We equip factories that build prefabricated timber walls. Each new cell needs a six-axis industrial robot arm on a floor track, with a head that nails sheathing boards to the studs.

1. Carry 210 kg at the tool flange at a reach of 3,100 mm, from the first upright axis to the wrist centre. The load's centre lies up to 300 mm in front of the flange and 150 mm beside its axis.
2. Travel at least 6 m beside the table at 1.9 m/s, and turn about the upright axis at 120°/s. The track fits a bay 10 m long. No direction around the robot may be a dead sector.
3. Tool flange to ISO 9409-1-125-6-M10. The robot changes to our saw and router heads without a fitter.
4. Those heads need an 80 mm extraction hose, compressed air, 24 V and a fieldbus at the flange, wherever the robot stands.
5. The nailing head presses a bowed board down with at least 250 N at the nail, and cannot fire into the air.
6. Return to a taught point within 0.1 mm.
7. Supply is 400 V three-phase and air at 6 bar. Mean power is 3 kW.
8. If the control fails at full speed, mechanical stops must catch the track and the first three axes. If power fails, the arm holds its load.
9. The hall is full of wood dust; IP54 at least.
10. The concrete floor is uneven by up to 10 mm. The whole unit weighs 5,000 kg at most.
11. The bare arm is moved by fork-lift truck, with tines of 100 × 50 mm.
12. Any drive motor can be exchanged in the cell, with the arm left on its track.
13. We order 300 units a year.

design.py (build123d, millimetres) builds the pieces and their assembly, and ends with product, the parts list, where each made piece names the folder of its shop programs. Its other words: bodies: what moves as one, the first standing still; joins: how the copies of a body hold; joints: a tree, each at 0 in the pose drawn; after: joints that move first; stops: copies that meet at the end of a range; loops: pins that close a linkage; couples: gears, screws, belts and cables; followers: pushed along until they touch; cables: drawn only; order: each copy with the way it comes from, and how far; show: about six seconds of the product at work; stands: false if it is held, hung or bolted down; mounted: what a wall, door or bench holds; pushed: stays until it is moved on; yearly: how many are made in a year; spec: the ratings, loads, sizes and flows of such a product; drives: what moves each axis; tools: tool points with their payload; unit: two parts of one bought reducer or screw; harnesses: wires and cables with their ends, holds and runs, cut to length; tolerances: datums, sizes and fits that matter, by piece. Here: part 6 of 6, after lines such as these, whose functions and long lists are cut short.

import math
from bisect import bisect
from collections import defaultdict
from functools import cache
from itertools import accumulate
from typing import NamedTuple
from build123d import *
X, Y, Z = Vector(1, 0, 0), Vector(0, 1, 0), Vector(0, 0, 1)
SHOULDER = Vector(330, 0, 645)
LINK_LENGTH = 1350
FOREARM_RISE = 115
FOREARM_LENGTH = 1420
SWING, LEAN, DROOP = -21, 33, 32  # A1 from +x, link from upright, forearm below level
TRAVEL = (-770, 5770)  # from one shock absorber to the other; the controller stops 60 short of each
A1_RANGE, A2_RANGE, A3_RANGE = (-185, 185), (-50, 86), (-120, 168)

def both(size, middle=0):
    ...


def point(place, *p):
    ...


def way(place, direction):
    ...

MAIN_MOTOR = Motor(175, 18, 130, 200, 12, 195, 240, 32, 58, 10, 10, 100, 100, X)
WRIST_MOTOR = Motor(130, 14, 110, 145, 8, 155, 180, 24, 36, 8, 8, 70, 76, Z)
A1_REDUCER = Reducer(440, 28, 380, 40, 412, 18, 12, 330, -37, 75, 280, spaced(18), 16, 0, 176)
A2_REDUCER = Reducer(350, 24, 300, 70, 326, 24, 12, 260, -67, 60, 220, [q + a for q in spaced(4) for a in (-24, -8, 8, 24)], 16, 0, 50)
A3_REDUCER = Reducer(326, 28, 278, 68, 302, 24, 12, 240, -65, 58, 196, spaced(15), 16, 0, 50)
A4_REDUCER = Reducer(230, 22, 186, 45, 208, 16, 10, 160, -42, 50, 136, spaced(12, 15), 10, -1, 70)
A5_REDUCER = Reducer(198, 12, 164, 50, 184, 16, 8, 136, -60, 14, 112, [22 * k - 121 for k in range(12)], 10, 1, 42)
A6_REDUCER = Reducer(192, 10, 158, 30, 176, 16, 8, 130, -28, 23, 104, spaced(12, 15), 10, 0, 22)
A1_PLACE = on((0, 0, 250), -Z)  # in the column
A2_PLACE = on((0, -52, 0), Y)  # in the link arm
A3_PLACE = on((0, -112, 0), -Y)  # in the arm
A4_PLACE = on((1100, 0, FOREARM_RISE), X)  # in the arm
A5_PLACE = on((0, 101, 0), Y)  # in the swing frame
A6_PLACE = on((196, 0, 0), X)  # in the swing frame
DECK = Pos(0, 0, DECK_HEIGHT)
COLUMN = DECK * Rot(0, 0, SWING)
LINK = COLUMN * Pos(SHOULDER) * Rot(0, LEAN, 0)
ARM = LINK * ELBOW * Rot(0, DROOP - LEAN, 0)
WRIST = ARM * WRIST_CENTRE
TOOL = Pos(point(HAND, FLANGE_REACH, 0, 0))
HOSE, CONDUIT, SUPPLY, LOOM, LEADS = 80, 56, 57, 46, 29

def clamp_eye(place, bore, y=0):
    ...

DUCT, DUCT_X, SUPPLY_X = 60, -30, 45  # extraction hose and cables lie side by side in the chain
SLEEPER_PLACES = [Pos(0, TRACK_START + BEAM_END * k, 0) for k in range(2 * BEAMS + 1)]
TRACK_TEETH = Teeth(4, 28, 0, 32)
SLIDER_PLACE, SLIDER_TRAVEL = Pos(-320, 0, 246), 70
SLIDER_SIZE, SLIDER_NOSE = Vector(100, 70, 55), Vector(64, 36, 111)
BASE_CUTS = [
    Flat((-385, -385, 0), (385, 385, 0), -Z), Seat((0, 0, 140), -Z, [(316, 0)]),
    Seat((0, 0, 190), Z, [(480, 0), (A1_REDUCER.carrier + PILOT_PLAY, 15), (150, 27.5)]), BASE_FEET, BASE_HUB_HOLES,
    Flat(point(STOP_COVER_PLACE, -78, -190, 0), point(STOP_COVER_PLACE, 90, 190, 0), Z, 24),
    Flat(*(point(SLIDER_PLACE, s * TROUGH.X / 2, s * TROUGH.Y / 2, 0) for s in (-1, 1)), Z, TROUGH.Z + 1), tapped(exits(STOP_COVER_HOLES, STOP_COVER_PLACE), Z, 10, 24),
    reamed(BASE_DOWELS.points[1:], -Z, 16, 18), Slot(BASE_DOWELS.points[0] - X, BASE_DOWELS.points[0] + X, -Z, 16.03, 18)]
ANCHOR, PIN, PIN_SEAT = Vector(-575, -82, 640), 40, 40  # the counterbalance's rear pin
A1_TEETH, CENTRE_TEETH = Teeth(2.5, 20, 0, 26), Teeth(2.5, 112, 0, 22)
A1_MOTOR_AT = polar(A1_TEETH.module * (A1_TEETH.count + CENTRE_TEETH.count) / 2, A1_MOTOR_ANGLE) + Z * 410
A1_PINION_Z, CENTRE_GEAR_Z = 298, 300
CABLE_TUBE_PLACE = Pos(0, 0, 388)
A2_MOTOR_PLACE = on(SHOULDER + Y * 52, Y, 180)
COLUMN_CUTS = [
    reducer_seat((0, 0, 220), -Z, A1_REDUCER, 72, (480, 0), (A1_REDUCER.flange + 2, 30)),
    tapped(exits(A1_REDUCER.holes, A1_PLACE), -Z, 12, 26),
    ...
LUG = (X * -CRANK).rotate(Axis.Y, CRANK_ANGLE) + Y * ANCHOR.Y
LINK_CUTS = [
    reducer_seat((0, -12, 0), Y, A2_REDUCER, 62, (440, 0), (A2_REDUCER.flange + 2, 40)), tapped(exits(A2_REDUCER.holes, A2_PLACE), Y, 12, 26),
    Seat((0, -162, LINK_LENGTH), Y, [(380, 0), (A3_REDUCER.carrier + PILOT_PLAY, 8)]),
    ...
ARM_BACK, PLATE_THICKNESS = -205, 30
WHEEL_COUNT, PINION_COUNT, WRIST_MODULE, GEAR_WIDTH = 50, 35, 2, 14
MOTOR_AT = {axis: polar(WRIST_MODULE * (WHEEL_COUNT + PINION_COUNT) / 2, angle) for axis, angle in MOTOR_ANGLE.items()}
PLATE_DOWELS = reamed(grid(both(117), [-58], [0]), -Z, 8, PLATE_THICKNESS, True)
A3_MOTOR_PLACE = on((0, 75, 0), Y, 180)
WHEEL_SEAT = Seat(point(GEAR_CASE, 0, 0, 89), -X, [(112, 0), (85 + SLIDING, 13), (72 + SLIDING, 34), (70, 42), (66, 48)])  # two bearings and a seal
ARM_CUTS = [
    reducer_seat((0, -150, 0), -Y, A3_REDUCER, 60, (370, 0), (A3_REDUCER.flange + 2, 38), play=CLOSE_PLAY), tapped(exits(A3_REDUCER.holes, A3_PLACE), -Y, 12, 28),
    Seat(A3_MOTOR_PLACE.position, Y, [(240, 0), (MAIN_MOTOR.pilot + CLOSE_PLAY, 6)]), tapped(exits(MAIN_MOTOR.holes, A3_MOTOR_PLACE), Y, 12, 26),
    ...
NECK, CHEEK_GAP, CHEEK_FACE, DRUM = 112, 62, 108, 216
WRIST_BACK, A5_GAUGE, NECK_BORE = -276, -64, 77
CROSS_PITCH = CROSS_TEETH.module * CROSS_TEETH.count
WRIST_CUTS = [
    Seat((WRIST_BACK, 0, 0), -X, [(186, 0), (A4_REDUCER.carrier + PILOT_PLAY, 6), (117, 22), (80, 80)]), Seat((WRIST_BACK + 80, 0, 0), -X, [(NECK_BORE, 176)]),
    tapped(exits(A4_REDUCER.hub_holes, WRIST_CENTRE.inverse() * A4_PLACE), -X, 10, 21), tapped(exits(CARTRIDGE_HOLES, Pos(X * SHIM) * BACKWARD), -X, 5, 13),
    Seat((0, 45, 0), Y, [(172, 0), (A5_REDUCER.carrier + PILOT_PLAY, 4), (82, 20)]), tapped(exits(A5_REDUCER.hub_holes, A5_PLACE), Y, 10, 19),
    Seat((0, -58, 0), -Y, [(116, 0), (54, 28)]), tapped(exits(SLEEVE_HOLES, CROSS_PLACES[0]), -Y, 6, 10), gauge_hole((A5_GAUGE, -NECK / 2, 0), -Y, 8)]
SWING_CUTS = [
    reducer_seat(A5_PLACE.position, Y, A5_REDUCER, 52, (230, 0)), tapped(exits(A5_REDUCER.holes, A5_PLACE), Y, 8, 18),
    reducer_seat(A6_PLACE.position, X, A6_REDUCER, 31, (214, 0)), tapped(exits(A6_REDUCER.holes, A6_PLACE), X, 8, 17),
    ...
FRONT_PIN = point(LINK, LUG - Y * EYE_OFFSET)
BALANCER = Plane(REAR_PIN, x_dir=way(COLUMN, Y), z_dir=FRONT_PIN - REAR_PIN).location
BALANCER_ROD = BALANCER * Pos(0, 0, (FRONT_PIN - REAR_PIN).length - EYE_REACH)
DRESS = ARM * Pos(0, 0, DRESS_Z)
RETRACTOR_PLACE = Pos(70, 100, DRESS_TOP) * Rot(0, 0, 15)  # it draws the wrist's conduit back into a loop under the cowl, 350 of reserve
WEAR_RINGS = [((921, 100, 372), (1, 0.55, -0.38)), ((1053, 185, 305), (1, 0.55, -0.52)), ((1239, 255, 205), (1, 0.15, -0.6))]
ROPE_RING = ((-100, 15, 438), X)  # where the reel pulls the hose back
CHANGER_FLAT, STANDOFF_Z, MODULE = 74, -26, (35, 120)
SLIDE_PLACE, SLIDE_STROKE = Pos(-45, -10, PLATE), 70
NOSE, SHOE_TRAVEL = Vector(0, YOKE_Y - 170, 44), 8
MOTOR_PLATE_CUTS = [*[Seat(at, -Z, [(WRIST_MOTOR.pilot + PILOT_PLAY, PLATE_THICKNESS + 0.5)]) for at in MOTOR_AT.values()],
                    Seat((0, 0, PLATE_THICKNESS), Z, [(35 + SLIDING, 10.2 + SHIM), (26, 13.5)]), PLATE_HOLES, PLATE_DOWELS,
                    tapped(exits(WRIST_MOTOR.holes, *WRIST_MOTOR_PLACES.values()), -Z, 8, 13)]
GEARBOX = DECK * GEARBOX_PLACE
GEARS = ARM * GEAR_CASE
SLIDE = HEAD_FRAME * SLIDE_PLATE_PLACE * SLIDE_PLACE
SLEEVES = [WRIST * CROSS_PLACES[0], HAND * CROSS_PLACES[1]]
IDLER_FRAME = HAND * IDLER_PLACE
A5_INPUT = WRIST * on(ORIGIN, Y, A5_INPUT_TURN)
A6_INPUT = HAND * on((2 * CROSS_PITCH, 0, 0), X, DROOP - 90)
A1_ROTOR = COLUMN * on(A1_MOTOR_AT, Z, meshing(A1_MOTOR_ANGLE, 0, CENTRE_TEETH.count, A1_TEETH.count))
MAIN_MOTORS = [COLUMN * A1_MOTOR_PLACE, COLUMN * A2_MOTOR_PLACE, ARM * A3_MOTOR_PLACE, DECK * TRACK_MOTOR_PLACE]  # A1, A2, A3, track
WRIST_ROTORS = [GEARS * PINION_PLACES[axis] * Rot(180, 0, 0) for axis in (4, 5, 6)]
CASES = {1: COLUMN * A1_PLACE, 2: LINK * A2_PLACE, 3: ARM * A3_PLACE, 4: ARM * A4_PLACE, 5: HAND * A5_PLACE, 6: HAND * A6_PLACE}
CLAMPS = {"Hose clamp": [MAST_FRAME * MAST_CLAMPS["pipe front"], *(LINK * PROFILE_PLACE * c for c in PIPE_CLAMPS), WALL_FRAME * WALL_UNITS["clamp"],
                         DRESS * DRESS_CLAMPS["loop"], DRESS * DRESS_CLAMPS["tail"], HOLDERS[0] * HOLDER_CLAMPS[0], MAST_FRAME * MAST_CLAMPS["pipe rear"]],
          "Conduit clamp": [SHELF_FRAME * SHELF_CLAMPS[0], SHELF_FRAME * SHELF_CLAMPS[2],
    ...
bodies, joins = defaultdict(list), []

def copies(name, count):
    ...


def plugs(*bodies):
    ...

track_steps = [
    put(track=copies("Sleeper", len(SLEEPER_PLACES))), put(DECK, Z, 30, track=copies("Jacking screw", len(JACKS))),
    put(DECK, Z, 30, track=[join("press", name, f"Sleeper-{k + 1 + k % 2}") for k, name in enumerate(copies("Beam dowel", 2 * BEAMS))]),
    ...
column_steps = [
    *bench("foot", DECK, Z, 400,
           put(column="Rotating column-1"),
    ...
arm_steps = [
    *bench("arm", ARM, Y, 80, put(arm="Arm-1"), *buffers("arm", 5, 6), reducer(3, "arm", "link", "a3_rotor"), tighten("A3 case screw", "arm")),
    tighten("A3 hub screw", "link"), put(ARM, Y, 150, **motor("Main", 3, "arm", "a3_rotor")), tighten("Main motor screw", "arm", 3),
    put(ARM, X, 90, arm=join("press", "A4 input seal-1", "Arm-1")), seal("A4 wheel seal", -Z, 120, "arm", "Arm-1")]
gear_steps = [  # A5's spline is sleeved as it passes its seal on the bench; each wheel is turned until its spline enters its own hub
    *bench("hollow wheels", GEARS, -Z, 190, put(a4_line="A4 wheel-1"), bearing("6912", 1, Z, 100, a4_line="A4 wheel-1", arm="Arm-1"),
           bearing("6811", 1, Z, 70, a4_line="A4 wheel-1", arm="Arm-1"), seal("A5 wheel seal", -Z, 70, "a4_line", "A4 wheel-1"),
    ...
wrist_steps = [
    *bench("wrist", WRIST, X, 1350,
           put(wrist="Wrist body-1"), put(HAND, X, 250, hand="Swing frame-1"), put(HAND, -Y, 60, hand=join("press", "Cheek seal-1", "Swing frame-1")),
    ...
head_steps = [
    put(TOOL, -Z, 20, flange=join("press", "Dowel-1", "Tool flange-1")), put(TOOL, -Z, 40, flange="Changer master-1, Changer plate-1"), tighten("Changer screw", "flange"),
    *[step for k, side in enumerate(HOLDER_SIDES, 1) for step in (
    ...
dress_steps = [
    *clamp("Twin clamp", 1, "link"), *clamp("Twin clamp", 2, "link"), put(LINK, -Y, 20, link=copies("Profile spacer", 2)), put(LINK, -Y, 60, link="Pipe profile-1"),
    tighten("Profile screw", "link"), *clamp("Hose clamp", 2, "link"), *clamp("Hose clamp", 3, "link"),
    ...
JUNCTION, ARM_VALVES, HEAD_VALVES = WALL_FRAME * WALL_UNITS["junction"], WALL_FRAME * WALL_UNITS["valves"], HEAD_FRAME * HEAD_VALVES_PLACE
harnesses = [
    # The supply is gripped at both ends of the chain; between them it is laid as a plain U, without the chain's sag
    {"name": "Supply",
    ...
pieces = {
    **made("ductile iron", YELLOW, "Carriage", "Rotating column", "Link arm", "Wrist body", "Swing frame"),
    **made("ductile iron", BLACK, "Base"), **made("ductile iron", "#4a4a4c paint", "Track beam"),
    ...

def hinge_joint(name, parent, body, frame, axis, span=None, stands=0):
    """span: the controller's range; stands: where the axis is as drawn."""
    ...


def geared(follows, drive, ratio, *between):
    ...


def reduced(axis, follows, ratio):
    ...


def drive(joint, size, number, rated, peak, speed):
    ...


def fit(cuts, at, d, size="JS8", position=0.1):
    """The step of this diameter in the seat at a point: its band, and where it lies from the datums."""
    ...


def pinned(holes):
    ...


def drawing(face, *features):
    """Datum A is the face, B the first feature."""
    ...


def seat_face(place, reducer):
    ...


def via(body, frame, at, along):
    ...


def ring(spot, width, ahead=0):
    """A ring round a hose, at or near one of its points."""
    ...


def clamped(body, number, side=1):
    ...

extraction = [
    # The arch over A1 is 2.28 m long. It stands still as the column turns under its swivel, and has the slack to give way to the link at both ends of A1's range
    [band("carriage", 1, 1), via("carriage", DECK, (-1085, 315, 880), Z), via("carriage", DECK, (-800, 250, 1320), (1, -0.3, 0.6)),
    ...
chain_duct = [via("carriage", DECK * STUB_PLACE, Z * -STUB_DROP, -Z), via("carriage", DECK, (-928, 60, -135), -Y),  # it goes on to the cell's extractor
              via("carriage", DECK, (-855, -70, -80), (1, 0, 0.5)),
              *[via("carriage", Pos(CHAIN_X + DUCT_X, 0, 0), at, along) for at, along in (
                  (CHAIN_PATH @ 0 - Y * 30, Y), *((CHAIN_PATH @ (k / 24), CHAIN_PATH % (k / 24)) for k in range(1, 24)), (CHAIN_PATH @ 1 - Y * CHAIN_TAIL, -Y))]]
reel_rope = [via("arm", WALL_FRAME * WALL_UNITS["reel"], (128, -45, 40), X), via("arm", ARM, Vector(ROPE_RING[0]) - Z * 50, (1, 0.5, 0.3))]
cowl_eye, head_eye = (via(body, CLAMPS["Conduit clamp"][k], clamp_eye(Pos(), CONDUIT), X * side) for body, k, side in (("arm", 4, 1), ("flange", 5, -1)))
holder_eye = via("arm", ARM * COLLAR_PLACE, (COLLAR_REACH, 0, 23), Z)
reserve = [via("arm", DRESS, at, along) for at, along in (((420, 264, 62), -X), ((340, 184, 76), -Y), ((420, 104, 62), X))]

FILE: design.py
wrist_pack = [  # a ready-made conduit that slides in its guide and holder, the retractor's rope, and the tails of its bus cable and two air lines
    (CONDUIT, "black plastic", [cowl_eye, *reserve, via("arm", CLAMPS["Conduit guide"][0], clamp_eye(Pos(), CONDUIT + 3), X),
                                holder_eye, via("hand", TOOL, (90, -10, 400), (1, -0.3, -0.6)), head_eye]),
    (3, "steel", [via("arm", DRESS * RETRACTOR_PLACE, (42, 0, 75), X), via("arm", DRESS, (312, 180, 78), (1, 0.3, 0))]),
    (7, "black rubber", [via("arm", JUNCTION, (-20, 92, 40), Y), via("arm", DRESS, (490, 0, 300), (1, 1, -0.2)), via("arm", DRESS, (700, 250, 130), (0.3, 0.4, -1)), cowl_eye]),
    (10, "blue plastic", [via("arm", JUNCTION, (20, 92, 40), Y), via("arm", DRESS, (520, -10, 310), (1, 1, -0.2)), via("arm", DRESS, (720, 245, 130), (0.3, 0.4, -1)), cowl_eye]),
    (6, "blue plastic", [via("arm", ARM_VALVES, (50, -48, 22), -Y), via("arm", DRESS, (-85, -30, 92), Y), via("arm", DRESS, (330, 125, 130), (1, 0.3, 0)),
                         via("arm", DRESS, (685, 240, 115), (0.5, 0.3, -1)), cowl_eye]),
    *[(d, finish, [head_eye, via("flange", TOOL, (215 + d, 20, -25), Y), via("flange", TOOL, (165, y, 18), -X), via("flange", TOOL, (MODULE[0], y, -24), -X)])
      for d, finish, y in ((6, "blue plastic", 84), (7, "black rubber", 96), (10, "blue plastic", 109))]]
hose_rings = [  # wear rings, cable ties, the clips of the hose's joints, and the conduit's protectors
    *[(HOSE + 24, "black rubber", ring(via("arm", ARM, *spot), 28)) for spot in WEAR_RINGS + [ROPE_RING]],
    *[(HOSE + 4, "black plastic", ring(spot, 8)) for spot in extraction[1][2:5] + extraction[2][1:3]],
    *[(HOSE + 8, "stainless steel", ring(clamped(*joint), 14, ahead)) for joint in (("arm", 4), ("flange", 7)) for ahead in both(28)],
    *[(CONDUIT + 20, "black plastic", ring(holder_eye, 24, ahead)) for ahead in both(36)]]
SPUR_RATIO = -WHEEL_COUNT / PINION_COUNT


def over(x, y, lift, seconds, **more):
    """A move that holds the head plumb and square, x and y from the carriage and lift above the work."""
    reach, height = math.hypot(x, y) - SHOULDER.X, WRIST.position.Z + lift - LINK.position.Z
    forearm, span = math.hypot(FOREARM_LENGTH, FOREARM_RISE), math.hypot(reach, height)
    lean = 90 - math.degrees(math.atan2(height, reach) + math.acos((LINK_LENGTH ** 2 + span ** 2 - forearm ** 2) / (2 * LINK_LENGTH * span)))
    elbow = math.degrees(math.acos((span ** 2 - LINK_LENGTH ** 2 - forearm ** 2) / (2 * LINK_LENGTH * forearm)) + math.atan2(FOREARM_RISE, FOREARM_LENGTH))
    a1, a2, a3 = math.degrees(math.atan2(y, x)) - SWING, lean - LEAN, elbow - (90 + DROOP - LEAN)
    return {"move": {"A1": a1, "A2": a2, "A3": a3, "A4": 0, "A5": -a2 - a3, "A6": a1, **more}, "seconds": seconds}


nail = [{"move": {"feed": 0}, "seconds": 0.3}, {"move": {"feed": SLIDE_STROKE}, "seconds": 0.3}]
show = [over(2150, -500, 300, 0.8, feed=SLIDE_STROKE), over(2150, -200, 0, 0.8), *nail, over(2600, -200, 0, 0.8), *nail,
        over(1900, 500, 1300, 1.6, track=300, A4=60, A6=190), over(1700, 900, 0, 1.8, track=600), *nail, over(2400, 900, 0, 0.9), *nail,
        over(TOOL.position.X, TOOL.position.Y, 0, 1.4, track=0), nail[0]]

product = {
    "name": "Six-axis industrial robot arm on a floor track, with nailing head",
    "yearly": 300,
    "pieces": pieces,
    "bodies": bodies,
    "joins": joins,
    # The ranges are those of the bare arm. With the head on, the controller stops A5 16 degrees short, where a clamp would meet the forearm's collar.
    "joints": [
        {"name": "track", "type": "slide", "on": "track", "moves": "carriage", "at": DECK.position, "axis": Y, "range": TRAVEL},
        hinge_joint("A1", "carriage", "column", COLUMN * Pos(A1_PLACE.position), Z, A1_RANGE, SWING),
        {"name": "A1 stop", "type": "slide", "on": "carriage", "moves": "slider", "at": point(DECK * SLIDER_PLACE, Z * SLIDER_SIZE.Z / 2), "axis": Y, "range": both(SLIDER_TRAVEL)},
        hinge_joint("A2", "column", "link", LINK, Y, A2_RANGE, LEAN),
        hinge_joint("A3", "link", "arm", ARM, Y, A3_RANGE, 90 + DROOP - LEAN) | {"after": {"A5": -118}},  # the head is tipped out before the elbow folds right in
        hinge_joint("A4", "arm", "wrist", CASES[4], Z, (-360, 360)),
        hinge_joint("A5", "wrist", "hand", WRIST, Y, (-125, 125), 90 - DROOP),
        hinge_joint("A6", "hand", "flange", CASES[6], Z, (-360, 360), SWING),
        {"name": "feed", "type": "slide", "on": "flange", "moves": "nailer", "at": point(SLIDE, 0, -100, 25), "axis": Z, "range": [0, SLIDE_STROKE]},
        {"name": "shoe", "type": "slide", "on": "nailer", "moves": "shoe", "at": point(SLIDE, NOSE + Y * 12), "axis": Z, "range": [0, SHOE_TRAVEL]},
        hinge_joint("track pinion", "carriage", "track_pinion", GEARBOX, Z), hinge_joint("track rotor", "carriage", "track_rotor", MAIN_MOTORS[3], Z),
        hinge_joint("centre gear", "column", "centre_gear", COLUMN * Pos(0, 0, CENTRE_GEAR_Z), Z), hinge_joint("A1 rotor", "column", "a1_rotor", A1_ROTOR, Z),
        # A2's rotor runs in the column, the A5 and A6 lines and the first cross shaft in the wrist body; each is listed on the link that its ratio counts from
        hinge_joint("A2 rotor", "link", "a2_rotor", MAIN_MOTORS[1], Z), hinge_joint("A3 rotor", "arm", "a3_rotor", MAIN_MOTORS[2], Z),
        *[hinge_joint(f"A{axis} rotor", "arm", f"a{axis}_rotor", WRIST_ROTORS[axis - 4], -Z) for axis in (4, 5, 6)],
        hinge_joint("A4 line", "arm", "a4_line", GEARS, Z), hinge_joint("A5 line", "arm", "a5_line", GEARS, Z), hinge_joint("A6 line", "arm", "a6_line", GEARS, Z),
        hinge_joint("A5 input", "hand", "a5_input", A5_INPUT, Z), hinge_joint("cross shaft 1", "hand", "cross_shaft_1", SLEEVES[0], -Z),
        hinge_joint("idler", "hand", "idler", IDLER_FRAME, -Z), hinge_joint("cross shaft 2", "hand", "cross_shaft_2", SLEEVES[1], -Z),
        hinge_joint("A6 input", "hand", "a6_input", A6_INPUT, Z),
        hinge_joint("balancer pivot", "column", "balancer", BALANCER, X),
        {"name": "balancer stroke", "type": "slide", "on": "balancer", "moves": "balancer_rod", "at": BALANCER_ROD.position, "axis": way(BALANCER, Z), "range": [-131, 235]}],
    "loops": [{"between": ["balancer_rod", "link"], "at": FRONT_PIN, "axis": way(LINK, Y)}],
    # Turning A4 also turns the inputs of A5 and A6, and A5 that of A6, by about 1 in 100 at the joint; the controller takes that out
    "couples": [
        geared("track pinion", "track", 360 / (math.pi * TRACK_TEETH.module * TRACK_TEETH.count), "Track pinion-1", "Rack-1"),
        geared("track rotor", "track pinion", 10, "Track gearbox input-1", "Track gearbox output-1") | {"unit": True},
        reduced(1, "centre gear", 36), geared("A1 rotor", "centre gear", -CENTRE_TEETH.count / A1_TEETH.count, "A1 pinion-1", "Centre gear-1"),
        reduced(2, "A2 rotor", -267), reduced(3, "A3 rotor", -252), reduced(4, "A4 line", 121), reduced(5, "A5 input", -121), reduced(6, "A6 input", 81),
        geared("A5 line", "A5 input", 120 / 121, "Large mitre pinion-1", "Large mitre wheel-1"),  # one to one, less the hand's own turn
        geared("cross shaft 2", "A6 input", 1, "Small mitre wheel-2", "Small mitre pinion-2"),
        geared("idler", "cross shaft 2", -1, "Idler gear-1", "Cross gear-2"), geared("cross shaft 1", "idler", -1, "Cross gear-1", "Idler gear-1"),
        geared("A6 line", "cross shaft 1", -1, "Small mitre pinion-1", "Small mitre wheel-1"),
        *[geared(f"A{axis} rotor", f"A{axis} line", SPUR_RATIO, f"A{axis} pinion-1", f"A{axis} wheel-1") for axis in (4, 5, 6)]],
    "stops": [*[{"joint": "track", "at": at, "between": ["Carriage-1", f"Shock absorber-{k}"]} for at, k in zip(TRAVEL, (1, 3))],
              *[{"joint": "A1 stop", "at": at, "between": [f"Buffer-{k}", "Base-1"]} for at, k in zip(both(SLIDER_TRAVEL), (1, 2))]],
    "followers": [{"joint": "A1 stop", "between": ["Stop slider-1", "Rotating column-1"], "pushed": True}],
    # No rating is above the motor's torque x ratio x 0.86, nor above its reducer's (2.5 x rated at peak).
    # The counterbalance takes up to 8,700 N m off A2: 105 bar on 3,770 mm2 with the link level, 57 bar at its shortest.
    "drives": [
        drive("track", "Main", 4, 4000, 10500, 1900), drive("A1", "Main", 1, 4100, 11000, 120), drive("A2", "Main", 2, 6000, 15000, 105),
        drive("A3", "Main", 3, 5800, 14500, 110), drive("A4", "Wrist", 1, 1360, 3200, 140), drive("A5", "Wrist", 2, 1360, 3200, 140) | {"with": "A4"},
        drive("A6", "Wrist", 3, 735, 1800, 220) | {"with": "A5"},
        {"joint": "feed", "by": ["Feed cylinder-1", "Feed yoke-1"], "rated": 170, "peak": 290, "speed": 400}],
    "tools": [{"on": "Tool flange-1", "at": TOOL.position, "payload_kg": 210}],
    "cables": [{"d": HOSE, "finish": "#dfcdc2 plastic", "through": run} for run in extraction]
              + [{"d": d, "finish": finish, "through": run} for d, finish, run in hose_rings + wrist_pack + [(DUCT, "#dfcdc2 plastic", chain_duct), (3, "steel", reel_rope)]],
    "harnesses": harnesses,
    "order": track_steps + column_steps + arm_steps + wrist_steps + gear_steps + plugs("column", "arm", "wrist", "hand") + head_steps + dress_steps,
    "show": show,
    "tolerances": {
        "Base": drawing((110, 0, 175), fit(BASE_CUTS, Z * 190, A1_REDUCER.carrier), fit(BASE_CUTS, Z * 190, 150, "H8")),
        # The motors of A2 and A3 lie within 0.05 of their reducers' axes: 0.02 of position, and 0.015 at each of two jig-ground pilots
        "Rotating column": drawing(SHOULDER + Vector(0, 8, 80), fit(COLUMN_CUTS, SHOULDER, A2_REDUCER.carrier, "JS6"),
                                   fit(COLUMN_CUTS, A2_MOTOR_PLACE.position, MAIN_MOTOR.pilot, "JS6", 0.04), fit(COLUMN_CUTS, Z * 220, A1_REDUCER.pilot, position=0.15),
                                   fit(COLUMN_CUTS, A1_MOTOR_AT, MAIN_MOTOR.pilot), fit(COLUMN_CUTS, CABLE_TUBE_PLACE.position, 126), fit(COLUMN_CUTS, ANCHOR, PIN, "H7", 0.2)),
        "Link arm": drawing(seat_face(A2_PLACE, A2_REDUCER), fit(LINK_CUTS, Y * -12, A2_REDUCER.pilot), fit(LINK_CUTS, (0, -162, LINK_LENGTH), A3_REDUCER.carrier, position=0.2),
                            fit(LINK_CUTS, LUG, PIN, "H7", 0.2)),
        "Arm": drawing(seat_face(A3_PLACE, A3_REDUCER), fit(ARM_CUTS, Y * -150, A3_REDUCER.pilot, "JS6"), fit(ARM_CUTS, A3_MOTOR_PLACE.position, MAIN_MOTOR.pilot, "JS6", 0.04),
                       fit(ARM_CUTS, A4_PLACE.position, A4_REDUCER.pilot, position=0.2), *[fit(ARM_CUTS, WHEEL_SEAT.at, d, "JS6", 0.15) for d, _ in WHEEL_SEAT.steps[1:3]]),
        "Motor plate": drawing((0, 100, PLATE_THICKNESS), fit(MOTOR_PLATE_CUTS, Z * PLATE_THICKNESS, 35, "JS6"),
                               *[fit(MOTOR_PLATE_CUTS, at, WRIST_MOTOR.pilot, position=0.06) for at in MOTOR_AT.values()], *pinned(PLATE_DOWELS)),
        "Wrist body": drawing((WRIST_BACK + 6, 0, 77), fit(WRIST_CUTS, X * WRIST_BACK, A4_REDUCER.carrier), fit(WRIST_CUTS, X * WRIST_BACK, 80, "H7"),
                              fit(WRIST_CUTS, Y * 45, A5_REDUCER.carrier), fit(WRIST_CUTS, Y * -58, 54, "H7")),
        "Swing frame": drawing(seat_face(A5_PLACE, A5_REDUCER), fit(SWING_CUTS, A5_PLACE.position, A5_REDUCER.pilot), fit(SWING_CUTS, A6_PLACE.position, A6_REDUCER.pilot),
                               fit(SWING_CUTS, Y * -CHEEK_FACE, 100, "H6"), fit(SWING_CUTS, (CROSS_PITCH, -CHEEK_FACE, 0), 14, "H7"),
                               fit(SWING_CUTS, (2 * CROSS_PITCH, -CHEEK_FACE, 0), 54, "H7")),
        "together": [["Track beam", "Sleeper"], ["Arm", "Motor plate"]]},
    "stands": False,
    "mounted": copies("Sleeper", len(SLEEPER_PLACES)),  # by four M20 anchors each, which belong to the floor
    "spec": {"grams": 4400000, "volts": 400, "watts": 3000}}  # mean power; about 1,130 kg of arm, and an estimate for track, carriage, hoses and head
